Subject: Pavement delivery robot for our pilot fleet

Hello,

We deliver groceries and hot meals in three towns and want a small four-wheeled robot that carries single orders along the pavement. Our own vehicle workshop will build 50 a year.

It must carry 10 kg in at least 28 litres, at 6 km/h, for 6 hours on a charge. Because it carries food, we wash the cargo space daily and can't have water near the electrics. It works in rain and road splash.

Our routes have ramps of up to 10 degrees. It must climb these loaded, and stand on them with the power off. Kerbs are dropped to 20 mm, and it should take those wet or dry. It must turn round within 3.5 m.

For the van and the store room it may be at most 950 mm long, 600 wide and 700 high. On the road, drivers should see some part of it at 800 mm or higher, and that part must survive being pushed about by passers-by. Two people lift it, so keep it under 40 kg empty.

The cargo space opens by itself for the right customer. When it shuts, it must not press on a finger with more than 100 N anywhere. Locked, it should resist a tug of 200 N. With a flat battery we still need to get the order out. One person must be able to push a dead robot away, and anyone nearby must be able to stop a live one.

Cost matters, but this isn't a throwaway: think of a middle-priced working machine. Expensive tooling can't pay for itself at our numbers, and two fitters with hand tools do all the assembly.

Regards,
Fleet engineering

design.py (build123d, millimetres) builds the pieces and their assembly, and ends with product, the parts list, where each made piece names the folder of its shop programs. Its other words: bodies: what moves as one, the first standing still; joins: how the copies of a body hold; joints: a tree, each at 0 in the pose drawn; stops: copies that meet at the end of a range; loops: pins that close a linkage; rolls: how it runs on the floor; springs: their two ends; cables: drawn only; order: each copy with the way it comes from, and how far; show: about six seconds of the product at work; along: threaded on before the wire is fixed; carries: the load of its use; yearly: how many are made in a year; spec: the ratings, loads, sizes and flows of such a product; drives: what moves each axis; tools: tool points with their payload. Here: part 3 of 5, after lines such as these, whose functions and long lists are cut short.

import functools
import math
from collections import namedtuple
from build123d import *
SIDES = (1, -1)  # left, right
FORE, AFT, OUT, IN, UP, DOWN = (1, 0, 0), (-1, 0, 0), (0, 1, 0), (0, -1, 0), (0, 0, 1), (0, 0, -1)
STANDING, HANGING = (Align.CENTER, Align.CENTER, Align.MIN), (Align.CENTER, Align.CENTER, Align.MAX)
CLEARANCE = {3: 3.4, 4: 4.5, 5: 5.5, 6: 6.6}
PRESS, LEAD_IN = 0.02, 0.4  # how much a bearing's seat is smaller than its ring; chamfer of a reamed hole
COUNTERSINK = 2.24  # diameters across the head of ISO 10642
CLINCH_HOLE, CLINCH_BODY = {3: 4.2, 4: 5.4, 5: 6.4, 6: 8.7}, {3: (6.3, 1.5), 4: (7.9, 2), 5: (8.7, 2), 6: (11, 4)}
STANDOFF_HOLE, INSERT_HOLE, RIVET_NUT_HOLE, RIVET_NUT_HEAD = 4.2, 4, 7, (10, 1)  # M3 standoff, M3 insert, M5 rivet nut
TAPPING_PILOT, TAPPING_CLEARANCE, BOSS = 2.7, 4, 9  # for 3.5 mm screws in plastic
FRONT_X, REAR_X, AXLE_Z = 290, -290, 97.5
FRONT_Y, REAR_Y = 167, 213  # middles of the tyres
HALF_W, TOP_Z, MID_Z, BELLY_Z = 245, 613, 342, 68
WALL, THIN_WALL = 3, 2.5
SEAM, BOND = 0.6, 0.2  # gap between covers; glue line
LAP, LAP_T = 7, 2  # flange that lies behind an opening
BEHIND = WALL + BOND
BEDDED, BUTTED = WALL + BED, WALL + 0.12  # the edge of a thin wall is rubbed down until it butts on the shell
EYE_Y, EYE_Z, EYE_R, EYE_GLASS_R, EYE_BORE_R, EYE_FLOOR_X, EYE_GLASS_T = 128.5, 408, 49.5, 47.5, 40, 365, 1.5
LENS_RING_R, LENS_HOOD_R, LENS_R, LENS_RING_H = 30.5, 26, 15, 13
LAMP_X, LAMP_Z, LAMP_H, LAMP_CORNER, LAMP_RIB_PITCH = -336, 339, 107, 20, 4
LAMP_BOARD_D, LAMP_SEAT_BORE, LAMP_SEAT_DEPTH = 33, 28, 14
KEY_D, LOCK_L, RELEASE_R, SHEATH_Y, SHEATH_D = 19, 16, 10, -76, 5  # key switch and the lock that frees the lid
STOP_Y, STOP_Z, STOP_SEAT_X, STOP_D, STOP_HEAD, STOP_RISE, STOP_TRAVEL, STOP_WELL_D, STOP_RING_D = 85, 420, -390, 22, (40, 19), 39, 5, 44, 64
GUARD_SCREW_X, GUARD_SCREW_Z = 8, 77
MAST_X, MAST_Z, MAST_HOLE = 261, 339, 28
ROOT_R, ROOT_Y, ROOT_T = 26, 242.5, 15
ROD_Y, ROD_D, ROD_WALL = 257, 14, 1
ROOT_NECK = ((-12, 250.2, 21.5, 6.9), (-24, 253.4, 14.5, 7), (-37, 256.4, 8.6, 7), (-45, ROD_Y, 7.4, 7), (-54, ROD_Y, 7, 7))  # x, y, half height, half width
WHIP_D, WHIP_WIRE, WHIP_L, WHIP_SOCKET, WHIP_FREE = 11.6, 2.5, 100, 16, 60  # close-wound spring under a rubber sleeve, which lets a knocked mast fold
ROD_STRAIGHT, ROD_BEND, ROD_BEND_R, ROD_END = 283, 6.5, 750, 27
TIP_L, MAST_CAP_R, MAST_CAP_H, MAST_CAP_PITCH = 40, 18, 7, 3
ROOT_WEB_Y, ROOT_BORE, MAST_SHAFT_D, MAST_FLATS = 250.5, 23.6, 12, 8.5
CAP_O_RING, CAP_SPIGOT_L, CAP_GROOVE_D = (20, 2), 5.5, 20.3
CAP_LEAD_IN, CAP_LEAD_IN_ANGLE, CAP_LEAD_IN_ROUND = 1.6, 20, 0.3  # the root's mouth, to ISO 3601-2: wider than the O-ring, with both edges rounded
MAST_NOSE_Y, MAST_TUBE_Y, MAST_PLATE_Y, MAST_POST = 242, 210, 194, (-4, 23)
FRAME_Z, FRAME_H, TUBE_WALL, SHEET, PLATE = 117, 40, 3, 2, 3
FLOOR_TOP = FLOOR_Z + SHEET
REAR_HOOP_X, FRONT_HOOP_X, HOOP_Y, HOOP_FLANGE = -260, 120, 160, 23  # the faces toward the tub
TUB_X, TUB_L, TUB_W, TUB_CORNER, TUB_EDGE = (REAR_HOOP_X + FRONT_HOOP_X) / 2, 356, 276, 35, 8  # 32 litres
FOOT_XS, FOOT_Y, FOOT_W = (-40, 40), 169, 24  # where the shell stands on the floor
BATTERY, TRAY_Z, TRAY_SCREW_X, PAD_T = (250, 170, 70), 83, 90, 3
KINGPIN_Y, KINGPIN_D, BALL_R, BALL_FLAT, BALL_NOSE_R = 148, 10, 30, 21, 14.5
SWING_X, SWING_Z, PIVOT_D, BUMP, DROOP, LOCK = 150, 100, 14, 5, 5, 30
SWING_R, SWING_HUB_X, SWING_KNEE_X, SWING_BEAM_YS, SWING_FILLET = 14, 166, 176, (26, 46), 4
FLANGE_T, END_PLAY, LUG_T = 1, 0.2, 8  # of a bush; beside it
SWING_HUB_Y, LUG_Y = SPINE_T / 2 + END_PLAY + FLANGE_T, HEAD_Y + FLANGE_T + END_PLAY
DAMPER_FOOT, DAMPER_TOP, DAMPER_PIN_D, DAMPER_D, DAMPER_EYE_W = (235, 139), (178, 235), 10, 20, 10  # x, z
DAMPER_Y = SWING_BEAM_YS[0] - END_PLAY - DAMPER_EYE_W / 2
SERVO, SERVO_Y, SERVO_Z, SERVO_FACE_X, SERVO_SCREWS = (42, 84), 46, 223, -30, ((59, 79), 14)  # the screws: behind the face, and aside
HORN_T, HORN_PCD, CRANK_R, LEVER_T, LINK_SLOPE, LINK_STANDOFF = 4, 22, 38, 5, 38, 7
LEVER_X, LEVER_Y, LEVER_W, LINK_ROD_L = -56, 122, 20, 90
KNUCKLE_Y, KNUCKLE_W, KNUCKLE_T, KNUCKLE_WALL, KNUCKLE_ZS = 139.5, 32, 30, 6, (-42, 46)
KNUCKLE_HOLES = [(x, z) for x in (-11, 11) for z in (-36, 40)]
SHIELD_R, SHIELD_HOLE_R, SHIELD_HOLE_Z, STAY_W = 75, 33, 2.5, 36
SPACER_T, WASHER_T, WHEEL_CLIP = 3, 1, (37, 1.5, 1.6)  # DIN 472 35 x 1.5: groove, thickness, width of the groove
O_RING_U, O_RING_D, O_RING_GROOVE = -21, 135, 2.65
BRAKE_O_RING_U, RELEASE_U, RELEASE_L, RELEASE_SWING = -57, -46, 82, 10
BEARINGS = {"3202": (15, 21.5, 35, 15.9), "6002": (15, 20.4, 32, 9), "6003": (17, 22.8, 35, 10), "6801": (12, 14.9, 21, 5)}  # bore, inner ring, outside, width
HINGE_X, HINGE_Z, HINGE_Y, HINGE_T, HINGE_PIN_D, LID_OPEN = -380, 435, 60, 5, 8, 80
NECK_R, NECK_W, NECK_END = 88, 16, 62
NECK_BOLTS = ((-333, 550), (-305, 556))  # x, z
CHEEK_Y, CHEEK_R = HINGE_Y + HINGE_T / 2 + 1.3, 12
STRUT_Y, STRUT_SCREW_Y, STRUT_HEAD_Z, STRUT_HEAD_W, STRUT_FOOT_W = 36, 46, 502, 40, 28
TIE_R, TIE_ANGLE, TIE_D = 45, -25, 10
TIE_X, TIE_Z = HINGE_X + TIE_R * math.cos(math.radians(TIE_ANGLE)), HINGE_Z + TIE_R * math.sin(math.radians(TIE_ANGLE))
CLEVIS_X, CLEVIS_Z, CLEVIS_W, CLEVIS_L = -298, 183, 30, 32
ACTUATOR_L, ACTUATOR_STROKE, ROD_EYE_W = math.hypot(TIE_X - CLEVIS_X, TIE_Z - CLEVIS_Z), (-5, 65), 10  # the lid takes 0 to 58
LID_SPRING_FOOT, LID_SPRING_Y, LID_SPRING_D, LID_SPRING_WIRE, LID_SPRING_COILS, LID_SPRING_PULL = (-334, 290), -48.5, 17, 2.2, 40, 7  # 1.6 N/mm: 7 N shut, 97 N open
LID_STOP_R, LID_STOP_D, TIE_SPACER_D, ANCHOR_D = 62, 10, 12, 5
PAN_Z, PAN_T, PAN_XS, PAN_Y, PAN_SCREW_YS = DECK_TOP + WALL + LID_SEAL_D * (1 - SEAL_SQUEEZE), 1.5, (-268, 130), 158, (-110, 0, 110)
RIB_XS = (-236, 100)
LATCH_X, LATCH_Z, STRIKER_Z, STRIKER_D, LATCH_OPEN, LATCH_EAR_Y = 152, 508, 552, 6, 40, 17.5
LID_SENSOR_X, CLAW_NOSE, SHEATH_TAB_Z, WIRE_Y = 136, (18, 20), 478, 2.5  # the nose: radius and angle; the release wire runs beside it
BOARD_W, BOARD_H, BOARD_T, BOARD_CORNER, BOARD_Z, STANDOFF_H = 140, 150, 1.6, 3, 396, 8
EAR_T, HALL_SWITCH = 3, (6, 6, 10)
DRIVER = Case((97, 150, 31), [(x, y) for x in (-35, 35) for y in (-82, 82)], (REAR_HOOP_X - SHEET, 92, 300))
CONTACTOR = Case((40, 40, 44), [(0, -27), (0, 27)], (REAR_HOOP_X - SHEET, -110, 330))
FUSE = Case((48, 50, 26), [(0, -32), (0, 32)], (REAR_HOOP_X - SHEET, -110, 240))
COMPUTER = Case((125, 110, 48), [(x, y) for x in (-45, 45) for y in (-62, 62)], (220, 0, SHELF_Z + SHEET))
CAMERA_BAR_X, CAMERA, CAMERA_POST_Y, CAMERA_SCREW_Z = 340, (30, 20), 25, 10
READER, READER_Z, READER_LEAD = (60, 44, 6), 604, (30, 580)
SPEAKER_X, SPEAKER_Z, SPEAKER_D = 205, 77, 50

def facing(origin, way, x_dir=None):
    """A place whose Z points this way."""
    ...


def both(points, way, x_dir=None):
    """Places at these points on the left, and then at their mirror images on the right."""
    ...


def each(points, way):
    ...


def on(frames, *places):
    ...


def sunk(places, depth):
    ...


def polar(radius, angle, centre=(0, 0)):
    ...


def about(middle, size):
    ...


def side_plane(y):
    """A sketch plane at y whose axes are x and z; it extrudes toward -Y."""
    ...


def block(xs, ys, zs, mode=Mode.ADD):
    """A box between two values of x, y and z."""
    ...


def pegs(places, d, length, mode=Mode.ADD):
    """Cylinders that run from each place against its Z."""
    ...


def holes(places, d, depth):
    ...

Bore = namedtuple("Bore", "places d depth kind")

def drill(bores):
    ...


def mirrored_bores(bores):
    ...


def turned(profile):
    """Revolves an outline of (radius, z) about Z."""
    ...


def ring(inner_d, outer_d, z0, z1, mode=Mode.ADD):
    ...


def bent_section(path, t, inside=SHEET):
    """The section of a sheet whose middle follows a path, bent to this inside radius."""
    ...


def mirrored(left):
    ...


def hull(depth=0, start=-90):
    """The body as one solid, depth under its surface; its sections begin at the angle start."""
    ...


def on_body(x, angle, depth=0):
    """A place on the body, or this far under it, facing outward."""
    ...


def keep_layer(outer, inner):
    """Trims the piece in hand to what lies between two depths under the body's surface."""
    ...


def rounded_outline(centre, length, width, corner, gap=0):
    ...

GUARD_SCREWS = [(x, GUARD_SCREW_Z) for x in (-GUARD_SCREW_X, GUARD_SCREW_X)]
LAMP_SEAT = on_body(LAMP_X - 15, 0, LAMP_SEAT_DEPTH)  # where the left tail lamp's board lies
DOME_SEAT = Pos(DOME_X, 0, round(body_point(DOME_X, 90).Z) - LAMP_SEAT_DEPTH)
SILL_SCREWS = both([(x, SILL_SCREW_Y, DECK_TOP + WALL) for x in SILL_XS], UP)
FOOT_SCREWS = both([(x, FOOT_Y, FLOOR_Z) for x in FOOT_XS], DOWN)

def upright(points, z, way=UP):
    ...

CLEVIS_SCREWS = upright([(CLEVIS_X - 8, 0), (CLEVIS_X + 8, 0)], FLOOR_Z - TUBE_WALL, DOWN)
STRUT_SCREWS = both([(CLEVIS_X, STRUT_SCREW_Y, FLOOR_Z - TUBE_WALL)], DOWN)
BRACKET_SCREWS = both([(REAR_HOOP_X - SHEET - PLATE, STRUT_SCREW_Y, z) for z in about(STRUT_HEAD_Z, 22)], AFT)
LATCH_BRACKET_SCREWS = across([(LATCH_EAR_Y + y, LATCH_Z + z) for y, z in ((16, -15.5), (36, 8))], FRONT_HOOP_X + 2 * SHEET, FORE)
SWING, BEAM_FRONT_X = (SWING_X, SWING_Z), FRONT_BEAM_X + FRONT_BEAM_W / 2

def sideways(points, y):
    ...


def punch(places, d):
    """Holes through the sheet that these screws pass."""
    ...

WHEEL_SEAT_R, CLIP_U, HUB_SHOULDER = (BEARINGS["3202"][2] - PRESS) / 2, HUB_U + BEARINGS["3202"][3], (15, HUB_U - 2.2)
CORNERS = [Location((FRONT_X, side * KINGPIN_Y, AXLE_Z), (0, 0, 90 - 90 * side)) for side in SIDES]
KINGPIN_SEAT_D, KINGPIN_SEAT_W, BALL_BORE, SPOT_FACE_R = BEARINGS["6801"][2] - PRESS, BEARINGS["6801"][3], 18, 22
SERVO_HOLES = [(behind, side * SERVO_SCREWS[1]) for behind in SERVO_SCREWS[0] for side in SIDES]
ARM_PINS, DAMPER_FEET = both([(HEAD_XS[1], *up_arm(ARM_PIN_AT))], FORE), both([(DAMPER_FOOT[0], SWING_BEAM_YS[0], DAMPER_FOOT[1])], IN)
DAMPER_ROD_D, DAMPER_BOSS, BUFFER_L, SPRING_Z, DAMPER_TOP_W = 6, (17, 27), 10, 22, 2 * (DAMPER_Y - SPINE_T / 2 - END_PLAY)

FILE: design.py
KNUCKLE_YS = (KNUCKLE_Y - KINGPIN_Y, KNUCKLE_Y + KNUCKLE_T - KINGPIN_Y)
FORK_Z, FORK_FLOOR_Y, FORK_LEAD_IN, STUB_HEAD = BALL_FLAT + FLANGE_T + 0.1, KNUCKLE_YS[1] - KNUCKLE_WALL, 1, (20, 2)
KNUCKLE_BORES = [Bore([Pos(0, 0, KNUCKLE_ZS[1])], KINGPIN_D, KNUCKLE_ZS[1] - KNUCKLE_ZS[0], "reamed"),
                 Bore([facing((0, KNUCKLE_YS[1], 0), OUT)], BEARINGS["3202"][0] - 0.03, KNUCKLE_WALL, "reamed"),
                 Bore(each([(x, KNUCKLE_YS[0], z) for x, z in KNUCKLE_HOLES], IN), 4, 11, "blind")]


def make_knuckle():
    with BuildPart() as knuckle:
        block(about(0, KNUCKLE_W), KNUCKLE_YS, KNUCKLE_ZS)
        with BuildSketch(Plane.YZ):
            jaw = [(FORK_FLOOR_Y, FORK_Z), (KNUCKLE_YS[0] + FORK_LEAD_IN, FORK_Z), (KNUCKLE_YS[0], FORK_Z + FORK_LEAD_IN)]
            Polygon(*jaw, *[(y, -z) for y, z in jaw[::-1]], align=None)
        extrude(amount=KNUCKLE_W, both=True, mode=Mode.SUBTRACT)
        holes([facing((0, FORK_FLOOR_Y, 0), IN)], STUB_HEAD[0] + 0.4, STUB_HEAD[1])
        drill(KNUCKLE_BORES)
    return knuckle.part


SLEEVE_R, SLEEVE_L = BEARINGS["6801"][0] / 2 + 0.005, BALL_FLAT - 0.05
KINGPIN_SLEEVE = [(KINGPIN_D / 2, -SLEEVE_L), (SLEEVE_R - 0.4, -SLEEVE_L), (SLEEVE_R - 0.1, 0.3 - SLEEVE_L), (SLEEVE_R - 0.1, -KINGPIN_SEAT_W - 2), (SLEEVE_R, -KINGPIN_SEAT_W - 1), (SLEEVE_R, 0),
                  (7.4, 0), (7.4, FLANGE_T - 0.4), (7, FLANGE_T), (KINGPIN_D / 2, FLANGE_T)]


def make_kingpin_sleeve():
    """Pressed into its bearing, so that nothing lies loose when the knuckle slides on; the two meet, and guide the kingpin through the ball."""
    with BuildPart() as sleeve:
        turned(KINGPIN_SLEEVE)
    return sleeve.part


STUB_R, STUB_HEAD_U, STUB_RELIEF_R = BEARINGS["3202"][0] / 2, KINGPIN_Y + FORK_FLOOR_Y - FRONT_Y, 5.2
STUB_THREAD = (12, 1, CLIP_U + WASHER_T - 0.4, CLIP_U + WASHER_T + 6.5)  # diameter, pitch, from, to
STUB_AXLE = [(0, STUB_HEAD_U), (STUB_HEAD[0] / 2, STUB_HEAD_U), (STUB_HEAD[0] / 2, STUB_HEAD_U + STUB_HEAD[1]), (STUB_R, STUB_HEAD_U + STUB_HEAD[1]), (STUB_R, STUB_THREAD[2] - 2.5),
             (STUB_R - 0.5, STUB_THREAD[2] - 2), (STUB_RELIEF_R, STUB_THREAD[2] - 2), (STUB_RELIEF_R, STUB_THREAD[2]),
             (STUB_THREAD[0] / 2, STUB_THREAD[2]), (STUB_THREAD[0] / 2, STUB_THREAD[3] - 0.5), (STUB_THREAD[0] / 2 - 0.5, STUB_THREAD[3]), (0, STUB_THREAD[3])]


def make_stub_axle():
    with BuildPart() as axle:
        turned(STUB_AXLE)
    return axle.part


CLIPS = {6: (12, 0.7), 8: (16, 1), 10: (20, 1.2)}  # DIN 6799, by the groove's diameter: outside, thickness
Pin = namedtuple("Pin", "d grip groove")
PIVOT_PIN, KINGPIN = Pin(PIVOT_D, 2 * (LUG_Y + LUG_T) + 0.3, 10), Pin(KINGPIN_D, KNUCKLE_ZS[1] - KNUCKLE_ZS[0] + 0.2, 8)
TOP_PIN, FOOT_PIN = Pin(DAMPER_PIN_D, 2 * DAMPER_Y + DAMPER_TOP_W + 0.3, 8), Pin(DAMPER_PIN_D, SWING_BEAM_YS[1] - SWING_BEAM_YS[0] + DAMPER_EYE_W + 2 * END_PLAY, 8)
HINGE_PIN, CLEVIS_PIN = Pin(HINGE_PIN_D, CHEEK_Y + PLATE - HINGE_Y + HINGE_T / 2 + 0.2, 6), Pin(HINGE_PIN_D, CLEVIS_W + 2 * PLATE + 0.4, 6)


def pin_profile(pin):
    """A pin with a head above z = 0 and a groove for an E-clip."""
    r, head, groove_end = pin.d / 2 - 0.015, pin.d / 2 + 2, -pin.grip - CLIPS[pin.groove][1] - 0.1
    return [(0, groove_end - 2.2), (r - 0.7, groove_end - 2.2), (r, groove_end - 1.5), (r, groove_end), (pin.groove / 2, groove_end), (pin.groove / 2, -pin.grip), (r, -pin.grip),
            (r, 0), (head, 0), (head, 2.5), (0, 2.5)]


def headed_pin(pin):
    with BuildPart() as part:
        turned(pin_profile(pin))
    return part.part


def make_pivot_pin():
    return headed_pin(PIVOT_PIN)


def make_kingpin():
    return headed_pin(KINGPIN)


def make_damper_top_pin():
    return headed_pin(TOP_PIN)


def make_damper_foot_pin():
    return headed_pin(FOOT_PIN)


def make_hinge_pin():
    return headed_pin(HINGE_PIN)


def make_clevis_pin():
    return headed_pin(CLEVIS_PIN)


PLATE_Y = KNUCKLE_YS[0] - SHEET - LEVER_T  # the knuckle plate's inner face
KNUCKLE_SCREWS = each([(x, PLATE_Y, z) for x, z in KNUCKLE_HOLES], IN)


def make_wheel_shield():
    with BuildPart() as shield:
        with BuildSketch(side_plane(KNUCKLE_YS[0])):
            Circle(SHIELD_R)
            with Locations((0, SHIELD_HOLE_Z)):
                Circle(SHIELD_HOLE_R, mode=Mode.SUBTRACT)
        extrude(amount=SHEET)
        punch(KNUCKLE_SCREWS, CLEARANCE[4])
    return shield.part


# The steering link lies right behind the arm, square to the crank
CRANK_X = SERVO_FACE_X - HORN_T - LEVER_T
CRANK_BALL = Vector(FRONT_X + CRANK_X - LINK_STANDOFF, *polar(CRANK_R, -90 - LINK_SLOPE, (SERVO_Y, SERVO_Z)))
LEVER_BALL = Vector(FRONT_X + LEVER_X, LEVER_Y, CRANK_BALL.Z - (LEVER_Y - CRANK_BALL.Y) * math.tan(math.radians(LINK_SLOPE)))
LEVER_WAY = Vector(0, *polar(1, 90 - LINK_SLOPE))
LEVER_SEAT = LEVER_BALL - LEVER_WAY * LINK_STANDOFF - CORNERS[0].position
PLATE_BORES = [Bore([facing(LEVER_SEAT, LEVER_WAY)], 5, LEVER_T, "tapped"), Bore(each([(x, PLATE_Y, z) for x, z in GUARD_SCREWS], IN), 4, LEVER_T, "tapped")]
RIGHT_PLATE_BORES = mirrored_bores(PLATE_BORES)


@functools.cache
def make_left_knuckle_plate():
    """A ring round the ball, with the mudguard's stay above and the steering lever behind."""
    middle, hole = PLATE_Y + LEVER_T / 2, LEVER_SEAT - LEVER_WAY * LEVER_T / 2
    bend_z = hole.Z - (middle - hole.Y) * math.tan(math.radians(LINK_SLOPE))
    with BuildPart() as plate:
        with BuildSketch(side_plane(PLATE_Y + LEVER_T)):
            with Locations((0, SHIELD_HOLE_Z)):
                Circle(SHIELD_HOLE_R + 10)
            low, high = KNUCKLE_ZS[0] - 1, GUARD_SCREW_Z + 6
            add(rounded_outline((0, (low + high) / 2), STAY_W, high - low, 4))
            Polygon((LEVER_X - LEVER_W / 2, bend_z - 9), (LEVER_X - LEVER_W / 2, bend_z - 15), (-20, -35), (-20, bend_z - 9), align=None)
            with Locations((0, SHIELD_HOLE_Z)):
                Circle(SHIELD_HOLE_R, mode=Mode.SUBTRACT)
        extrude(amount=LEVER_T)
        lever = bent_section([(middle, bend_z - 12), (middle, bend_z), polar(8, 180 - LINK_SLOPE, (hole.Y, hole.Z))], LEVER_T, LEVER_T)
        extrude(Plane.YZ.offset(LEVER_X) * lever, amount=LEVER_W / 2, both=True)
        punch(KNUCKLE_SCREWS, CLEARANCE[4])
        drill(PLATE_BORES)
    return plate.part


def make_right_knuckle_plate():
    return mirrored(make_left_knuckle_plate())


HORN_HOLES = [polar(HORN_PCD / 2, 45 + 90 * k) for k in range(4)]
CRANK_BORES = [Bore([Pos(CRANK_R, 0, LEVER_T)], 5, LEVER_T, "tapped"), Bore(upright(HORN_HOLES, LEVER_T), CLEARANCE[3], LEVER_T, "plain")]


def make_crank():
    with BuildPart() as crank:
        with BuildSketch() as outline:
            Circle(HORN_PCD / 2 + 5)
            Polygon((0, -13), (CRANK_R, -7.5), (CRANK_R, 7.5), (0, 13), align=None)
            with Locations((CRANK_R, 0)):
                Circle(7.5)
            Circle(4.05, mode=Mode.SUBTRACT)  # on the horn's pilot
        extrude(amount=LEVER_T)
        drill(CRANK_BORES)
    return crank.part


SERVO_BORES = [Bore([facing((side * SERVO[0] / 2, aside, -behind), (side, 0, 0)) for side in SIDES for behind, aside in SERVO_HOLES], 4, 8, "tapped")]
HORN_BORES = [Bore(upright(HORN_HOLES, HORN_T), 3, 6, "tapped")]


def make_steering_servo():
    """Its face lies on z = 0, the case below."""
    with BuildPart() as case:
        extrude(rounded_outline((0, 0), SERVO[0], SERVO[0], 4), amount=SERVO[1], dir=DOWN)
        holes([Pos()], HORN_PCD + 6.2, 6)
        drill(SERVO_BORES)
    return case.part


def make_steering_horn():
    with BuildPart() as horn:
        pegs([Pos(0, 0, HORN_T)], HORN_PCD + 6, HORN_T + 5.9)
        pegs([Pos(0, 0, HORN_T + 2)], 8, 2)
        drill(HORN_BORES)
    return horn.part


ROD_END_L, ROD_END_THREAD, ROD_END_BALL = 27, 11, 11.6


def make_rod_end():
    with BuildPart() as body:
        Cylinder(8, 5, rotation=(90, 0, 0))
        pegs([Pos(0, 0, -11)], 9, ROD_END_L - 11)
        pegs([Pos(0, 0, -6.5)], 4.8, 5)
        with BuildSketch(Plane.XY.offset(-ROD_END_L)):
            RegularPolygon(4.5, 6, major_radius=False)
        extrude(amount=4)
        holes([facing((0, 0, -ROD_END_L), DOWN)], 5, ROD_END_THREAD)
        Sphere(ROD_END_BALL / 2 + 0.03, rotation=(90, 0, 0), mode=Mode.SUBTRACT)
    return body.part


def make_rod_end_ball():
    with BuildPart() as ball:
        Sphere(ROD_END_BALL / 2, rotation=(90, 0, 0))
        Cylinder(3.4, 2 * LINK_STANDOFF, rotation=(90, 0, 0))
        Cylinder(2.5, 2 * LINK_STANDOFF, rotation=(90, 0, 0), mode=Mode.SUBTRACT)
    return ball.part


def make_bump_stop():
    with BuildPart() as buffer:
        turned([(DAMPER_ROD_D / 2, 0), (9, 0), (9, BUFFER_L - 5), (6, BUFFER_L), (DAMPER_ROD_D / 2, BUFFER_L)])
    return buffer.part


# ======== Masts. The turning pieces lie about the pivot with Z outward, z being the robot's y

MASTS = [facing((MAST_X, 0, MAST_Z), (0, side, 0), FORE) for side in SIDES]
MAST_SEAL, ROOT_SEAT_Y, ROOT_TOP_Y, ROD_START = (MAST_SHAFT_D, 22, 7), ROOT_Y + 1.5, ROOT_Y + ROOT_T, ROOT_NECK[-1][0] - WHIP_FREE
WHIP = facing((ROOT_NECK[-1][0], 0, ROD_Y), AFT)
MAST_BUSH_Y = MAST_NOSE_Y - MAST_SEAL[2] - 2
MAST_POSTS = [(MAST_POST[0], side * MAST_POST[1]) for side in SIDES]
ROD_BORE = ROD_D - 2 * ROD_WALL
HOUSING_BORES = [Bore([facing((MAST_X, MAST_TUBE_Y, MAST_Z), IN)], MAST_SHAFT_D + 2, MAST_BUSH_Y - MAST_TUBE_Y, "reamed")]


@functools.cache
def make_left_mast_housing():
    def at(y, x=0, z=0, way=OUT):
        return [facing((MAST_X + x, y, MAST_Z + z), way)]

    with BuildPart() as housing:
        pegs(at(HALF_W), 2 * MAST_POST[1] + BOSS + 4, HALF_W - MAST_TUBE_Y)
        keep_layer(BEDDED, BEDDED + LAP_T + 1)
        with BuildPart():
            for x, z in MAST_POSTS:
                pegs(at(HALF_W, x, z), BOSS, HALF_W - MAST_PLATE_Y)
            block(about(MAST_X + MAST_POST[0], 3), (MAST_TUBE_Y + 1, HALF_W), about(MAST_Z, 2 * MAST_POST[1]))
            add(hull(BEDDED + 1), mode=Mode.INTERSECT)
        pegs(at(MAST_NOSE_Y), MAST_HOLE - 2 * BOND, 16)
        pegs(at(MAST_NOSE_Y), 20, MAST_NOSE_Y - MAST_TUBE_Y)
        holes(at(MAST_NOSE_Y), MAST_SEAL[1] + BOND, MAST_NOSE_Y - MAST_BUSH_Y)
        drill(HOUSING_BORES)
        for x, z in MAST_POSTS:
            holes(at(MAST_PLATE_Y, x, z, IN), TAPPING_PILOT, 13)
    return housing.part


def make_right_mast_housing():
    return mirrored(make_left_mast_housing())


MOTOR_HOLES = [(x, y) for x in (-25, 8) for y in (-9, 9)]  # worm gear motor 46 x 32
MOTOR_FACE_Y, COLLAR_R = MAST_PLATE_Y - SHEET, 9
MOTOR_BORES = [Bore(upright(MOTOR_HOLES, 0), 3, 5, "tapped")]


def make_mast_plate():
    with BuildPart() as plate:
        with BuildSketch():
            add(rounded_outline((-7, 0), 50, 30, 4))
            add(rounded_outline((MAST_POST[0], 0), 20, 2 * MAST_POST[1] + 12, 4))
            Circle(5.5, mode=Mode.SUBTRACT)
        extrude(amount=SHEET)
        punch(upright(MOTOR_HOLES, SHEET), CLEARANCE[3])
        punch(upright(MAST_POSTS, SHEET), TAPPING_CLEARANCE)
    return plate.part


COLLAR_YS, SHAFT_END_Y, SET_SCREW_Y = (MAST_PLATE_Y + 2.5, MAST_TUBE_Y - 1.2), ROOT_WEB_Y - 0.2, MAST_PLATE_Y + 7.5
MOTOR_SOCKET_D, MOTOR_SOCKET_END, JOURNAL_R = 6.02, COLLAR_YS[0] + 12, MAST_SHAFT_D / 2 - 0.02
MAST_SHAFT = [(MOTOR_SOCKET_D / 2, COLLAR_YS[0]), (COLLAR_R, COLLAR_YS[0]), (COLLAR_R, COLLAR_YS[1]), (JOURNAL_R, COLLAR_YS[1]), (JOURNAL_R, SHAFT_END_Y - 0.7),
              (JOURNAL_R - 0.7, SHAFT_END_Y), (0, SHAFT_END_Y), (0, MOTOR_SOCKET_END), (MOTOR_SOCKET_D / 2, MOTOR_SOCKET_END)]
SET_SCREW, MAST_MAGNET = facing((COLLAR_R, 0, SET_SCREW_Y), FORE), facing((-COLLAR_R, 0, SET_SCREW_Y), AFT)
MAST_SHAFT_BORES = [Bore([SET_SCREW], 4, COLLAR_R - 2.5, "tapped"), Bore([MAST_MAGNET], 4.1, 2.1, "pocket"), Bore([Pos(0, 0, SHAFT_END_Y)], 5, 11, "blind")]


def make_mast_shaft():
    """The root is keyed on its two flats, so the switches read the mast itself; under a knock the whip gives way and springs back."""
    with BuildPart() as shaft:
        turned(MAST_SHAFT)
        for side in SIDES:
            block(about(0, MAST_SHAFT_D), (side * MAST_FLATS / 2, side * MAST_SHAFT_D), (ROOT_SEAT_Y, SHAFT_END_Y), Mode.SUBTRACT)
        drill(MAST_SHAFT_BORES)
    return shaft.part


def make_mast_root():
    with BuildPart() as root:
        with BuildSketch(Plane.XZ) as section:
            with Locations((0, ROOT_Y)):
                Rectangle(ROOT_R, ROOT_T, align=Align.MIN)
            fillet(section.vertices().group_by(Axis.X)[-1].sort_by(Axis.Y)[-1], 7.5)
            fillet(section.vertices().group_by(Axis.X)[-1].sort_by(Axis.Y)[0], 3)
        revolve(axis=Axis.Z)
        for x, y, half_height, half_width in ROOT_NECK:
            with BuildSketch(Plane.YZ.offset(x)):
                with Locations((0, y)):
                    Ellipse(half_height + 0.01, half_width)
        loft()
        holes([WHIP], WHIP_D + BOND, WHIP_SOCKET)
        holes([Pos(0, 0, ROOT_TOP_Y + MAST_CAP_H)], 2 * (MAST_CAP_R + BOND), MAST_CAP_H)
        with BuildSketch(Plane.XZ) as room:  # of the screw and the cap's spigot
            mouth_r = ROOT_BORE / 2 + CAP_LEAD_IN * math.tan(math.radians(CAP_LEAD_IN_ANGLE))
            lead_in = [(ROOT_BORE / 2, ROOT_TOP_Y - CAP_LEAD_IN), (mouth_r, ROOT_TOP_Y)]
            Polygon((0, ROOT_WEB_Y), (ROOT_BORE / 2, ROOT_WEB_Y), *lead_in, (MAST_CAP_R, ROOT_TOP_Y), (MAST_CAP_R, ROOT_TOP_Y + 1), (0, ROOT_TOP_Y + 1), align=None)
            fillet([room.vertices().sort_by_distance(corner)[0] for corner in lead_in], CAP_LEAD_IN_ROUND)
        revolve(axis=Axis.Z, mode=Mode.SUBTRACT)
        with BuildSketch(Plane.XY.offset(ROOT_SEAT_Y)):
            Circle(MAST_SHAFT_D / 2 + 0.1)
            Rectangle(2 * MAST_SHAFT_D, MAST_FLATS + 0.1, mode=Mode.INTERSECT)
        extrude(amount=ROOT_T, mode=Mode.SUBTRACT)
        holes([Pos(0, 0, ROOT_SEAT_Y)], MAST_SHAFT_D + 0.6, ROOT_T)
    return root.part


def rod_path():
    with BuildLine(Plane.XZ) as path:
        straight = Line((ROD_START, ROD_Y), (ROD_START - ROD_STRAIGHT, ROD_Y))
        bow = CenterArc((ROD_START - ROD_STRAIGHT, ROD_Y - ROD_BEND_R), ROD_BEND_R, 90, ROD_BEND)
        PolarLine(bow @ 1, ROD_END, direction=bow % 1)
    return path.wire()


def rod_tip():
    bow_end = polar(ROD_BEND_R, 90 + ROD_BEND, (ROD_START - ROD_STRAIGHT, ROD_Y - ROD_BEND_R))
    (x, z), (way_x, way_z) = polar(ROD_END, 180 + ROD_BEND, bow_end), polar(1, 180 + ROD_BEND)
    return facing((x, 0, z), (way_x, 0, way_z))


def make_mast_rod():
    with BuildPart() as rod:
        with BuildSketch(Plane.YZ.offset(ROD_START)):
            with Locations((0, ROD_Y)):
                Circle(ROD_D / 2)
                Circle(ROD_BORE / 2, mode=Mode.SUBTRACT)
        sweep(path=rod_path())
    return rod.part

def make_mast_tip():
    with BuildPart() as tip:
        Cylinder(ROD_D / 2, TIP_L, align=STANDING)
        fillet(tip.edges().sort_by(Axis.Z)[-1], ROD_D / 2 - 1)
        pegs([Pos()], ROD_BORE - 2 * BOND, 15)
    return tip.part


def mast_dome(depth):
    with BuildPart() as dome:
        with BuildSketch(Plane.XZ):
            with BuildLine():
                Polyline((1, MAST_CAP_H - depth), (0, MAST_CAP_H - depth), (0, 0), (MAST_CAP_R, 0), (MAST_CAP_R, 1 - depth))
                TangentArc((1, MAST_CAP_H - depth), (MAST_CAP_R, 1 - depth), tangent=(1, 0))
            make_face()
        revolve(axis=Axis.Z)
    return dome.part


def make_mast_cap():
    """A low dome, fluted along the mast. An O-ring holds it, so that it can be prised off to reach the screw."""
    with BuildPart() as cap:
        add(mast_dome(0))
        with BuildPart(mode=Mode.SUBTRACT):
            with Locations((0, 0, 1.2)):
                with GridLocations(0, MAST_CAP_PITCH, 1, 10):
                    Box(2 * MAST_CAP_R + 2, 0.8, MAST_CAP_H, align=STANDING)
            add(mast_dome(0.4), mode=Mode.SUBTRACT)
        ring(CAP_GROOVE_D - 3, ROOT_BORE - 2 * BOND, -CAP_SPIGOT_L, 0)
        ring(CAP_GROOVE_D, ROOT_BORE, *about(-CAP_SPIGOT_L / 2, O_RING_GROOVE), Mode.SUBTRACT)
    return cap.part


def make_mast_gearbox():
    with BuildPart() as gearbox:
        extrude(rounded_outline((-8.5, 0), 46, 32, 3), amount=25, dir=DOWN)
        pegs([facing((-62.5, 0, -12.5), AFT)], 24.4, 31)
        pegs([Pos(0, 0, 0.8)], 10, 0.8)
        holes([Pos(0, 0, 0.8)], 6.1, 26)
        drill(MOTOR_BORES)
    return gearbox.part


def make_mast_motor_shaft():
    with BuildPart() as shaft:
        pegs([Pos(0, 0, 14)], 6, 39)
        block((2.5, 3), (-3, 3), (3, 14), Mode.SUBTRACT)
    return shaft.part


# ======== Lid works

HINGES = both([(HINGE_X, CHEEK_Y + PLATE, HINGE_Z)], OUT)
CLEVIS = facing((CLEVIS_X, CLEVIS_W / 2 + PLATE, CLEVIS_Z), OUT)
PLATE_BEND = 4
LID_STOP = polar(LID_STOP_R, TIE_ANGLE + LID_OPEN + math.degrees(math.asin((NECK_W + 4 + LID_STOP_D) / 2 / LID_STOP_R)), (HINGE_X, HINGE_Z))
LID_STOPS, ANCHOR = both([(LID_STOP[0], CHEEK_Y, LID_STOP[1])], IN), facing((LID_SPRING_FOOT[0], -CHEEK_Y, LID_SPRING_FOOT[1]), OUT)
STRUT_BORES = [Bore(HINGES[:1], HINGE_PIN_D, PLATE, "reamed")]
RIGHT_STRUT_BORES = mirrored_bores(STRUT_BORES)
CLEVIS_BORES = [Bore([CLEVIS], HINGE_PIN_D, CLEVIS_W + 2 * PLATE, "reamed")]


@functools.cache
def make_left_hinge_strut():
    """Two spokes, which carry the hinge to the top of the hoop and down to the rear beam, and a lobe for the stop that the open gooseneck meets."""
    cheek, head, foot, pivot = CHEEK_Y + PLATE / 2, REAR_HOOP_X - SHEET - PLATE / 2, FLOOR_TOP + SHEET + PLATE / 2, (HINGE_X, HINGE_Z)
    head_x, foot_z = head - 12, foot + 12
    with BuildPart() as strut:
        with BuildSketch(side_plane(CHEEK_Y + PLATE)):
            with Locations(pivot):
                Circle(CHEEK_R)
            Polygon(polar(CHEEK_R, 125, pivot), polar(CHEEK_R, -55, pivot), *[(head_x, z) for z in about(STRUT_HEAD_Z, STRUT_HEAD_W)], align=None)
            Polygon(polar(CHEEK_R, 15, pivot), polar(CHEEK_R, 195, pivot), *[(x, foot_z) for x in about(CLEVIS_X, STRUT_FOOT_W)], align=None)
            Polygon(pivot, polar(LID_STOP_R, 35, pivot), polar(9, 20, LID_STOP), polar(9, 160, LID_STOP), polar(CHEEK_R - 1, 160, pivot), align=None)
            with Locations(LID_STOP):
                Circle(9)
        extrude(amount=PLATE)
        extrude(Plane.XY.offset(STRUT_HEAD_Z) * bent_section([(head, STRUT_Y), (head, cheek), (head_x, cheek)], PLATE, PLATE_BEND), amount=STRUT_HEAD_W / 2, both=True)
        extrude(Plane.YZ.offset(CLEVIS_X) * bent_section([(STRUT_Y, foot), (cheek, foot), (cheek, foot_z)], PLATE, PLATE_BEND), amount=STRUT_FOOT_W / 2, both=True)
        punch(BRACKET_SCREWS[:2], CLEARANCE[4])
        punch(STRUT_SCREWS[:1], CLINCH_HOLE[5])
        punch(LID_STOPS[:1], CLEARANCE[6])
        drill(STRUT_BORES)
    return strut.part


def make_right_hinge_strut():
    with BuildPart() as strut:
        add(mirrored(make_left_hinge_strut()))
        punch([ANCHOR], CLINCH_HOLE[5])
    return strut.part


LID_SPRING_WAY = Vector(TIE_X - LID_SPRING_FOOT[0], 0, TIE_Z - LID_SPRING_FOOT[1])
LID_SPRING = sunk([facing((LID_SPRING_FOOT[0], LID_SPRING_Y, LID_SPRING_FOOT[1]), LID_SPRING_WAY, OUT)], -ANCHOR_D / 2)[0]
LID_SPRING_L = round(LID_SPRING_WAY.length - (ANCHOR_D + TIE_SPACER_D) / 2, 2)


def make_lid_spring():
    """Hooked over the anchor and the tie rod, it draws the lid back over its dead centre."""
    with BuildPart() as spring:
        ring(LID_SPRING_D - 2 * LID_SPRING_WIRE, LID_SPRING_D, 0, LID_SPRING_L)
    return spring.part


def make_spring_anchor():
    r = ANCHOR_D / 2
    with BuildPart() as anchor:
        turned([(0, -6), (r, -6), (r, 0), (r + 2, 0), (r + 2, 6), (r, 6), (r, 24), (r + 2, 24), (r + 2, 26), (0, 26)])
    return anchor.part


def make_clevis():
    base, cheek = FLOOR_TOP + SHEET + PLATE / 2, (CLEVIS_W + PLATE) / 2
    with BuildPart() as clevis:
        section = bent_section([(-cheek, CLEVIS_Z + 10), (-cheek, base), (cheek, base), (cheek, CLEVIS_Z + 10)], PLATE, PLATE_BEND)
        extrude(Plane.YZ.offset(CLEVIS_X) * section, amount=CLEVIS_L / 2, both=True)
        punch(CLEVIS_SCREWS, CLINCH_HOLE[5])
        drill(CLEVIS_BORES)
    return clevis.part


NECK_Y, TIE_HALF = HINGE_Y + HINGE_T / 2, HINGE_Y - HINGE_T / 2
NECK_SCREWS, TIE_SCREWS, HINGE_BUSHES = (both([(x, NECK_Y, z) for x, z in points], OUT) for points in (NECK_BOLTS, [(TIE_X, TIE_Z)], [(HINGE_X, HINGE_Z)]))
NECK_BORES = [Bore(HINGE_BUSHES[:1], HINGE_PIN_D + 2, HINGE_T, "reamed"), Bore(TIE_SCREWS[:1], 5, HINGE_T, "countersunk")]
RIGHT_NECK_BORES = mirrored_bores(NECK_BORES)


@functools.cache
def make_left_gooseneck():
    """Reaches round the tail panel's upper edge when the lid is open."""
    pivot = (HINGE_X, HINGE_Z)
    bars = [(pivot, polar(NECK_R, TIE_ANGLE, pivot), NECK_W + 4), (polar(NECK_R, NECK_END, pivot), NECK_BOLTS[0], NECK_W + 1), (*NECK_BOLTS, NECK_W)]
    with BuildPart() as neck:
        with BuildSketch(side_plane(NECK_Y)):
            with Locations(pivot):
                Circle(NECK_R + NECK_W / 2)
                Circle(NECK_R - NECK_W / 2, mode=Mode.SUBTRACT)
            Polygon(pivot, polar(2 * NECK_R, TIE_ANGLE, pivot), polar(2 * NECK_R, NECK_END, pivot), align=None, mode=Mode.INTERSECT)
            for start, end, width in bars:
                SlotCenterPoint((Vector(start) + Vector(end)) / 2, end, width)
            with Locations(*NECK_BOLTS):
                Circle(CLEARANCE[5] / 2, mode=Mode.SUBTRACT)
        extrude(amount=HINGE_T)
        drill(NECK_BORES)
    return neck.part


def make_right_gooseneck():
    return mirrored(make_left_gooseneck())


TIE_END = [(TIE_D / 2, TIE_HALF - 0.5), (TIE_D / 2 - 0.5, TIE_HALF), (0, TIE_HALF)]
TIE_ROD = [(r, -z) for r, z in TIE_END[::-1]] + TIE_END
TIE_BORES = [Bore([facing((0, 0, side * TIE_HALF), (0, 0, side)) for side in SIDES], 5, 13, "blind")]


def make_tie_rod():
    with BuildPart() as rod:
        turned(TIE_ROD)
        drill(TIE_BORES)
    return rod.part


ACTUATOR = facing((CLEVIS_X, 0, CLEVIS_Z), (TIE_X - CLEVIS_X, 0, TIE_Z - CLEVIS_Z), OUT)
PISTON_Z, ACTUATOR_END = 130, 215


def make_actuator_case():
    """Z runs from the lower pin to the upper one."""
    low, high = (PISTON_Z + end for end in ACTUATOR_STROKE)
    with BuildPart() as case:
        turned([(0, 12), (15, 12), (15, low - 10), (10, low - 5), (10, ACTUATOR_END), (7.1, ACTUATOR_END), (7.1, high + 6), (8.1, high + 6), (8.1, low), (0, low)])
        extrude(Plane.YZ * rounded_outline((0, 4), 18, 26, 8), amount=CLEVIS_W / 2 - 0.3, both=True)
        Cylinder(HINGE_PIN_D / 2 + 0.03, CLEVIS_W, rotation=(0, 90, 0), mode=Mode.SUBTRACT)
    return case.part


def make_actuator_rod():
    with BuildPart() as rod:
        turned([(0, PISTON_Z), (8, PISTON_Z), (8, PISTON_Z + 6), (7, PISTON_Z + 6), (7, ACTUATOR_L - 14), (4, ACTUATOR_L - 11), (4, ACTUATOR_L - 7), (0, ACTUATOR_L - 7)])
        with Locations(Location((0, 0, ACTUATOR_L), (0, 90, 0))):
            Cylinder(9, ROD_EYE_W)
            Cylinder(TIE_D / 2 + 0.03, ROD_EYE_W, mode=Mode.SUBTRACT)
    return rod.part


PAN_TOP = PAN_Z + PAN_T
LID_PAN_SCREWS = upright([(x, y) for x in RIB_XS for y in PAN_SCREW_YS], PAN_Z, DOWN)
LID_MAGNET = facing((LID_SENSOR_X, 0, PAN_TOP), DOWN)


def make_lid_pan():
    """Closes the tub, and carries the seal."""
    with BuildPart() as pan:
        extrude(Plane.XY.offset(PAN_Z) * rounded_outline((sum(PAN_XS) / 2, 0), PAN_XS[1] - PAN_XS[0], 2 * PAN_Y, TUB_CORNER + 8), amount=PAN_T)
        punch(LID_PAN_SCREWS, TAPPING_CLEARANCE)
    return pan.part


def lid_rib(x, screws):
    """A web across the lid, with a flange to bond to it and bosses for the pan."""
    half = PAN_SCREW_YS[-1] + 25
    with BuildPart() as rib:
        block(about(x, 20), (-half, half), (PAN_TOP, TOP_Z))
        keep_layer(BEHIND, BEHIND + LAP_T)
        with BuildPart():
            block(about(x, THIN_WALL), (1 - half, half - 1), (PAN_TOP, TOP_Z))
            add(hull(BEHIND + 1), mode=Mode.INTERSECT)
        pegs(sunk(screws, PAN_T), BOSS, 16)
        holes(screws, TAPPING_PILOT, 15)
    return rib.part


def make_rear_lid_rib():
    (rear_x, rear_z), x = NECK_BOLTS[0], RIB_XS[0]
    with BuildPart() as rib:
        add(lid_rib(x, LID_PAN_SCREWS[:3]))
        for side in SIDES:  # the goosenecks bolt to these cheeks
            ys = (side * (HINGE_Y - HINGE_T / 2), side * (HINGE_Y - HINGE_T / 2 - 5))
            with BuildPart():
                block((rear_x - 9, x), ys, (PAN_TOP + 0.5, TOP_Z))
                add(hull(BEHIND + 1), mode=Mode.INTERSECT)
            with BuildPart():
                block((rear_x - 11, x - 5), about(sum(ys) / 2, 18), (rear_z, TOP_Z))
                keep_layer(BEHIND, BEHIND + LAP_T)
        punch(NECK_SCREWS, CLEARANCE[5])
        punch([facing((x + THIN_WALL, *READER_LEAD), FORE)], 8)
    return rib.part


STRIKER_L = 24


def make_front_lid_rib():
    x = RIB_XS[1]
    with BuildPart() as rib:
        add(lid_rib(x, LID_PAN_SCREWS[3:]))
        with BuildSketch(side_plane(0)):  # the fork that holds the striker
            Polygon((x, PAN_TOP), (LATCH_X + 7, PAN_TOP), (LATCH_X + 7, STRIKER_Z + 7), (x + 8, TOP_Z - 8), (x, TOP_Z - 8), align=None)
        extrude(amount=STRIKER_L / 2, both=True)
        block((x + BOSS / 2 + 1, LATCH_X + 7), about(0, STRIKER_L - 10), (PAN_TOP + 5, TOP_Z - 7), Mode.SUBTRACT)
        block((LID_SENSOR_X + 6, LATCH_X + 7), about(0, STRIKER_L - 10), (PAN_TOP, STRIKER_Z), Mode.SUBTRACT)
        holes(LID_PAN_SCREWS[3:], TAPPING_PILOT, 15)
        holes([facing((LATCH_X, STRIKER_L / 2, STRIKER_Z), OUT)], STRIKER_D + 0.1, STRIKER_L)
        holes([LID_MAGNET], 4.2, 2.1)
    return rib.part


LATCH = facing((LATCH_X, LATCH_EAR_Y, LATCH_Z), IN, AFT)  # Z along the servo's output
LATCH_CASE, LATCH_CASE_X, LATCH_EAR_T, LATCH_HORN_Z = (40.4, 20), -10.1, 2.5, 16  # standard hobby servo
LATCH_EARS = upright([(LATCH_CASE_X + x * 24.75, y * 5) for x in SIDES for y in SIDES], LATCH_EAR_T)
LATCH_WASHER_T = 0.5
LATCH_SCREWS = on([LATCH], *upright([(LATCH_CASE_X + x * 25, y * 5) for x in SIDES for y in SIDES], LATCH_EAR_T + LATCH_WASHER_T))  # set out in the ears' holes, to leave sheet round the nuts
CLAW_HOLES = [(0, 7), (0, -7)]
LATCH_HORN_BORES = [Bore(upright(CLAW_HOLES, LATCH_HORN_Z), 3, 3, "tapped")]


def make_latch_bracket():
    base, leg = FRONT_HOOP_X + 1.5 * SHEET, LATCH_EAR_Y + SHEET / 2
    with BuildPart() as bracket:
        extrude(Plane.XY.offset(LATCH_Z - 3) * bent_section([(base, LATCH_EAR_Y + 44), (base, leg), (LATCH_X + 43, leg)], SHEET), amount=18, both=True)
        tab = bent_section([(leg, LATCH_Z - 20), (leg, SHEATH_TAB_Z), (-7, SHEATH_TAB_Z)], SHEET)  # the release cable's sheath ends under it
        extrude(Plane.YZ.offset(LATCH_X + CLAW_NOSE[0]) * tab, amount=7, both=True)
        punch([Pos(LATCH_X + CLAW_NOSE[0], WIRE_Y, SHEATH_TAB_Z + SHEET / 2)], 2.5)
        with Locations(LATCH * Pos(LATCH_CASE_X, 0, 0)):
            Box(LATCH_CASE[0] + 0.5, LATCH_CASE[1] + 0.5, 3 * SHEET, mode=Mode.SUBTRACT)
        punch(LATCH_BRACKET_SCREWS, CLEARANCE[4])
        punch(sunk(LATCH_SCREWS, LATCH_WASHER_T), CLINCH_HOLE[3])
    return bracket.part


def make_latch_servo():
    with BuildPart() as case:
        extrude(Plane.XY.offset(10) * rounded_outline((LATCH_CASE_X, 0), *LATCH_CASE, 1), amount=-36.7)
        extrude(rounded_outline((LATCH_CASE_X, 0), 56.5, LATCH_CASE[1], 1.6), amount=LATCH_EAR_T, dir=UP)
        pegs([Pos(0, 0, 11.6)], 13, 1.6)
        holes([Pos(0, 0, 11.6)], 6.1, 6)
        holes(LATCH_EARS, 4.4, LATCH_EAR_T)
    return case.part


def make_latch_horn():
    with BuildPart() as horn:
        pegs([Pos(0, 0, LATCH_HORN_Z)], 20, 3)
        pegs([Pos(0, 0, LATCH_HORN_Z)], 6, LATCH_HORN_Z - 5.7)
        drill(LATCH_HORN_BORES)
    return horn.part


def make_claw():
    """About its pivot, with X forward and Y up; the ramp under its hook draws the lid onto the seal. The release wire is hooked into its nose and pulls it down; when the servo does, the wire goes slack."""
    hook, throat = STRIKER_Z - LATCH_Z + STRIKER_D / 2 + 0.3, STRIKER_D / 2 + 0.5
    with BuildPart() as claw:
        with BuildSketch():
            Circle(12)
            Polygon((0, 0), (12, 0), (14, hook + 3), (9, hook + 8), (-10, hook + 8), (-17, hook + 6), (-17, hook + 2.5), (-1.5, hook), (throat, hook), (throat, hook - 10), (-6, 9), align=None)
            with Locations(polar(*CLAW_NOSE)):
                Circle(6)
                Circle(2, mode=Mode.SUBTRACT)
        extrude(amount=PLATE)
        punch(upright(CLAW_HOLES, PLATE), CLEARANCE[3])
    return claw.part


# ======== Bought electrics

def unit_case(unit, fins=0):
    length, width, height = unit.size
    with BuildPart() as case:
        extrude(rounded_outline((0, 0), length, width, 3), amount=height, dir=UP)
        with BuildSketch():
            for x in {x for x, _ in unit.holes}:
                with Locations((x, 0)):
                    SlotCenterToCenter(2 * unit.holes[-1][1], 12, rotation=90)
        extrude(amount=EAR_T)
        holes(upright(unit.holes, EAR_T), CLEARANCE[4], EAR_T)
        for k in range(fins):
            block(about((k - (fins - 1) / 2) * 10, 6), about(0, width), (height - 8, height), Mode.SUBTRACT)
    return case.part


def make_wheel_driver():
    return unit_case(DRIVER, 8)


def make_contactor():
    return unit_case(CONTACTOR)


def make_fuse_holder():
    return unit_case(FUSE)


def make_computer():
    return unit_case(COMPUTER, 11)


@functools.cache
def make_box(length, width, height, corner=1):
    with BuildPart() as box:
        extrude(rounded_outline((0, 0), length, width, corner), amount=height, dir=UP)
    return box.part


BATTERY_SOCKET, BATTERY_PLUG = facing((-BATTERY[0] / 2, -65, 107), AFT, OUT), (28, 14, 18)


def make_battery():
    with BuildPart() as battery:
        extrude(Plane.XY.offset(TRAY_Z + SHEET) * rounded_outline((0, 0), *BATTERY[:2], 4), amount=BATTERY[2])
        extrude(BATTERY_SOCKET * rounded_outline((0, 0), *BATTERY_PLUG[:2], 4, PRESS), amount=BATTERY_PLUG[2] - 4, dir=FORE, mode=Mode.SUBTRACT)
    return battery.part


CAMERA_BORES = [Bore(upright([(0, side * CAMERA_SCREW_Z) for side in SIDES], 0, DOWN), 3, 7, "tapped")]
LENS_TOP = EYE_FLOOR_X + LENS_RING_H - 2 - CAMERA_BAR_X


def make_camera():
    with BuildPart() as camera:
        add(make_box(CAMERA[0], CAMERA[0], CAMERA[1], 3))
        turned([(0, CAMERA[1]), (LENS_R, CAMERA[1]), (LENS_R, LENS_TOP), (LENS_R - 2, LENS_TOP), (LENS_R - 4, LENS_TOP - 3), (0, LENS_TOP - 3)])
        drill(CAMERA_BORES)
    return camera.part


def make_camera_lens():
    with BuildPart() as lens:
        with BuildSketch(Plane.XZ):
            with BuildLine():
                Polyline((1, LENS_TOP + 1), (0, LENS_TOP + 1), (0, LENS_TOP - 3), (LENS_R - 4.2, LENS_TOP - 3))
                TangentArc((1, LENS_TOP + 1), (LENS_R - 4.2, LENS_TOP - 3), tangent=(1, 0))
            make_face()
        revolve(axis=Axis.Z)
    return lens.part


def make_speaker():
    r = SPEAKER_D / 2
    with BuildPart() as speaker:
        turned([(0, -16), (12.5, -16), (12.5, -8.5), (r - 5, -8.5), (r - 3, -1.5), (r, -1.5), (r, 0), (r - 3, 0), (9, -7), (0, -5)])
    return speaker.part


def make_stop_button():
    r = STOP_D / 2
    with BuildPart() as body:
        turned([(0, -13), (r, -13), (r, 0), (r + 3.7, 0), (r + 3.7, 11), (r - 1.9, 11), (r - 1.9, 0), (0, 0)])
        block(about(0, 15), about(0, 15), (-34, -13))
    return body.part


def make_stop_head():
    across_head, height = STOP_HEAD
    with BuildPart() as head:
        pegs([Pos(0, 0, STOP_RISE)], across_head, height)
        fillet(head.edges().group_by(Axis.Z)[-1], height / 2)
        pegs([Pos(0, 0, STOP_RISE - height)], STOP_D - 4, STOP_RISE - height - STOP_TRAVEL)
    return head.part


def make_charging_socket():
    """Its three contacts are sleeves, sunk in the insulator."""
    with BuildPart() as socket:
        turned([(0, -16), (8, -16), (8, 0), (10.5, 0), (10.5, 2), (8.5, 2), (8.5, 10), (0, 10)])
        holes(upright([polar(4, 120 * k) for k in range(3)], 10), 2.2, 10)
    return socket.part


def make_socket_cap():
    with BuildPart() as cap:
        turned([(8, 2), (10.5, 2), (10.5, 9), (12, 9), (12, 12), (0, 12), (0, 10), (8, 10)])
    return cap.part


@functools.cache
def make_key_barrel(length, bore_depth):
    with BuildPart() as barrel:
        turned([(0, -length), (KEY_D / 2, -length), (KEY_D / 2, 0), (KEY_D / 2 + 2, 0), (KEY_D / 2 + 2, 1.5), (KEY_D / 2 + 1, 2.5), (0, 2.5)])
        holes([Pos(0, 0, 2.5)], 13.1, bore_depth + 2.5)
    return barrel.part


def add_key_plug():
    pegs([Pos(0, 0, 2.5)], 13, LOCK_L + 2.7)
    block(about(0, 2), about(0, 7.5), (-10, 2.5), Mode.SUBTRACT)


def make_switch_plug():
    with BuildPart() as plug:
        add_key_plug()
    return plug.part


LOCK_SQUARE = 7
LOCK_BORES = [Bore([facing((0, 0, -LOCK_L - SHEET), DOWN)], 4, 7, "tapped")]


def make_release_plug():
    with BuildPart() as plug:
        add_key_plug()
        block(about(0, LOCK_SQUARE), about(0, LOCK_SQUARE), (-LOCK_L - SHEET, -LOCK_L))
        drill(LOCK_BORES)
    return plug.part


def make_release_lever():
    """On the square of the lock's plug; a quarter turn of the key draws 14 of the cable."""
    with BuildPart() as lever:
        with BuildSketch():
            Circle(8)
            with Locations(polar(RELEASE_R, 45)):
                Circle(4.5)
                Circle(1.5, mode=Mode.SUBTRACT)
            Rectangle(LOCK_SQUARE + 0.2, LOCK_SQUARE + 0.2, mode=Mode.SUBTRACT)
        extrude(amount=SHEET)
    return lever.part


# ======== Standard parts

SCREW_HEADS = {"ISO4762": {3: (5.5, 3), 4: (7, 4), 5: (8.5, 5), 6: (10, 6)}, "ISO7380": {3: (5.7, 1.65), 4: (7.6, 2.2), 5: (9.5, 2.75)}, "TAPPING": {3.5: (6.6, 2.9)}}


@functools.cache
def make_screw(name):
    standard, size = name.split()
    d, length = map(float, size.lstrip("M").split("x"))
    across_head, height = SCREW_HEADS[standard][d]
    crown = 0.1 * d if standard == "ISO4762" else 0.6 * height
    tip = (0.1 * d, 0.65 * d) if standard == "TAPPING" else (0.38 * d, 0.12 * d)
    with BuildPart() as screw:
        turned([(0, -length), (tip[0], -length), (d / 2, tip[1] - length), (d / 2, 0), (across_head / 2, 0), (across_head / 2, height - crown), (across_head / 2 - crown, height), (0, height)])
        with BuildSketch(Plane.XY.offset(height)):
            RegularPolygon(0.4 * d if standard == "ISO4762" else 0.3 * d, 6, major_radius=False)
        extrude(amount=-0.55 * height, mode=Mode.SUBTRACT)
    return screw.part


@functools.cache
def make_countersunk_screw(d, length):
    head = COUNTERSINK * d / 2
    with BuildPart() as screw:
        turned([(0, -length), (0.4 * d, -length), (d / 2, 0.1 * d - length), (d / 2, d / 2 - head), (head, 0), (0, 0)])
        with BuildSketch():
            RegularPolygon(0.3 * d, 6, major_radius=False)
        extrude(amount=-0.4 * d, mode=Mode.SUBTRACT)
    return screw.part


@functools.cache
def make_nut(d, across_flats, height):
    with BuildPart() as nut:
        with BuildSketch():
            RegularPolygon(across_flats / 2, 6, major_radius=False)
            Circle(d / 2, mode=Mode.SUBTRACT)
        extrude(amount=height)
    return nut.part


@functools.cache
def make_ring(inner_d, outer_d, height, z=0):
    """Washers, spacers and inserts."""
    with BuildPart() as part:
        ring(inner_d, outer_d, z, z + height)
    return part.part


@functools.cache
def make_peg(d, length, z=0):
    """Dowels, magnets, pads, set screws and threaded rod."""
    with BuildPart() as peg:
        pegs([Pos(0, 0, z + length)], d, length)
    return peg.part


@functools.cache
def make_inner_ring(number):
    bore, shoulder, _, width = BEARINGS[number]
    with BuildPart() as inner:
        ring(bore, shoulder, 0, width)
        chamfer(inner.edges().filter_by(GeomType.CIRCLE).group_by(SortBy.RADIUS)[0], 0.3)
    return inner.part


@functools.cache
def make_outer_ring(number):
    _, shoulder, outside, width = BEARINGS[number]
    with BuildPart() as outer:
        ring(shoulder + 0.1, outside, 0.3, width - 0.3)
        ring((shoulder + 2 * outside) / 3, outside, 0, width)
        chamfer(outer.edges().filter_by(GeomType.CIRCLE).group_by(SortBy.RADIUS)[-1], 0.3)
    return outer.part


def add_ball_rows(grow, mode):
    bore, _, outside, width = BEARINGS["3202"]
    with Locations(*[(0, 0, z) for z in about(width / 2, 7)]):
        Torus((bore + outside) / 4, 2.8 + grow, mode=mode)


def make_wheel_inner_ring():
    with BuildPart() as inner:
        add(make_inner_ring("3202"))
        add_ball_rows(0.05, Mode.SUBTRACT)
    return inner.part


def make_wheel_outer_ring():
    with BuildPart() as outer:
        add(make_outer_ring("3202"))
        add_ball_rows(0, Mode.ADD)
    return outer.part


def make_bush(bore, flange, length):
    """It is sold oversize, and closes in its seat to its running size."""
    with BuildPart() as bush:
        ring(bore + 0.04, bore + 2.06, FLANGE_T - length, 0)
        ring(bore + 0.04, flange, 0, FLANGE_T)
    return bush.part


def make_shaft_seal(bore, outside, width):
    with BuildPart() as seal:
        turned([(bore / 2 + 0.8, 0), (outside / 2, 0), (outside / 2, width), (outside / 2 - 1.2, width), (outside / 2 - 1.2, 1.5), (bore / 2 + 2, 1.5), (bore / 2 + 2, width - 1.5),
                (bore / 2 + 0.8, width - 1.5), (bore / 2, width - 2.5)])
    return seal.part


def make_o_ring(bore, cord):
    with BuildPart() as o_ring:
        Torus((bore + cord) / 2, cord / 2)
    return o_ring.part


@functools.cache
def make_clinch_nut(d=4):
    across_body, height = CLINCH_BODY[d]
    with BuildPart() as nut:
        ring(d, across_body, 0, height)
        ring(d, CLINCH_HOLE[d], -0.9, 0)
    return nut.part


RIVET_NUT_THREAD = (-6.5, -12)


@functools.cache
def make_rivet_nut():
    """As it is sold; when it is set, its neck folds to a collar inside the tube."""
    (head, height), (neck_end, end) = RIVET_NUT_HEAD, RIVET_NUT_THREAD
    with BuildPart() as nut:
        turned([(2.5, end), (RIVET_NUT_HOLE / 2 - 0.4, end), (RIVET_NUT_HOLE / 2, end + 0.4), (RIVET_NUT_HOLE / 2, 0), (head / 2, 0), (head / 2, height), (2.8, height), (2.8, neck_end), (2.5, neck_end)])
    return nut.part


@functools.cache
def make_e_clip(groove):
    outside, thickness = CLIPS[groove]
    with BuildPart() as clip:
        ring(groove, outside, 0, thickness)
        block((0, outside), about(0, 0.85 * groove), (0, thickness), Mode.SUBTRACT)
    return clip.part


def make_wheel_clip():
    groove, thickness, _ = WHEEL_CLIP
    with BuildPart() as clip:
        ring(groove - 6.8, groove, 0, thickness)
        block(about(0, 6.8), (-groove, 0), (0, thickness), Mode.SUBTRACT)
    return clip.part


# ======== Where the copies stand, the left ones first; a piece that isn't listed is drawn in its place

def flipped(vector, side):
    return Vector(vector.X, side * vector.Y, vector.Z)


def rod_end_places(ball, other, bolt):
    """Rod ends on this ball, whose shanks point to the other one."""
    return [facing(flipped(ball, side), flipped(ball - other, side), flipped(bolt, side).cross(flipped(ball - other, side))) for side in SIDES]


def clip_places(places, pin):
    return sunk(places, pin.grip + 0.05 + CLIPS[pin.groove][1])


EYE_FLOORS, CAMERAS = (both([(x, EYE_Y, EYE_Z)], FORE, OUT) for x in (EYE_FLOOR_X, CAMERA_BAR_X))
PIVOT_PINS, TOP_PINS = sideways([SWING], PIVOT_PIN.grip / 2 - 0.15), sideways([DAMPER_TOP], TOP_PIN.grip / 2)
FOOT_PINS = sunk(DAMPER_FEET, -DAMPER_EYE_W - 1.5 * END_PLAY)
RELEASES = both([(REAR_X, REAR_Y + RELEASE_U, AXLE_Z)], OUT, AFT)
KINGPINS = on(CORNERS, Pos(0, 0, KNUCKLE_ZS[1]) * Rot(0, 0, 180))
BALL_FLATS = on(CORNERS, Pos(0, 0, BALL_FLAT), facing((0, 0, -BALL_FLAT), DOWN))
HORNS = [facing((FRONT_X + SERVO_FACE_X, side * SERVO_Y, SERVO_Z), AFT, flipped(Vector(0, *polar(1, -90 - LINK_SLOPE)), side)) for side in SIDES]
CRANK_BALLS, LEVER_BALLS = both([CRANK_BALL], AFT), both([LEVER_BALL], tuple(LEVER_WAY))
UPPER_ROD_ENDS, LOWER_ROD_ENDS = rod_end_places(CRANK_BALL, LEVER_BALL, Vector(AFT)), rod_end_places(LEVER_BALL, CRANK_BALL, LEVER_WAY)
MAST_MOTORS = sunk(MASTS, -MOTOR_FACE_Y)
MAST_SWITCHES = both([(MAST_X - COLLAR_R - 4, MAST_PLATE_Y, MAST_Z), (MAST_X, MAST_PLATE_Y, MAST_Z + COLLAR_R + 4)], OUT, FORE)
CLAW = facing((LATCH_X, LATCH_EAR_Y - LATCH_HORN_Z, LATCH_Z), IN, FORE)
BOARD_BOX = facing((FRONT_HOOP_X + SHEET, 0, BOARD_Z), FORE, OUT)
LAMP_BOARDS = sunk([LAMP_SEAT, on_body(LAMP_X - 15, 180, LAMP_SEAT_DEPTH), DOME_SEAT], BOARD_T)

PLACES = {
    # Skin
    "Left mudguard": [Pos(FRONT_X, FRONT_Y, AXLE_Z)],
    "Right mudguard": [Pos(FRONT_X, -FRONT_Y, AXLE_Z)],
    "Lens ring": EYE_FLOORS,
    "Lens hood": EYE_FLOORS,
    "Shell foot": [Location((x, 0, 0), (0, 0, 90 - 90 * side)) for side in SIDES for x in FOOT_XS],
    "Sill screw": SILL_SCREWS,
    "Foot screw": FOOT_SCREWS,
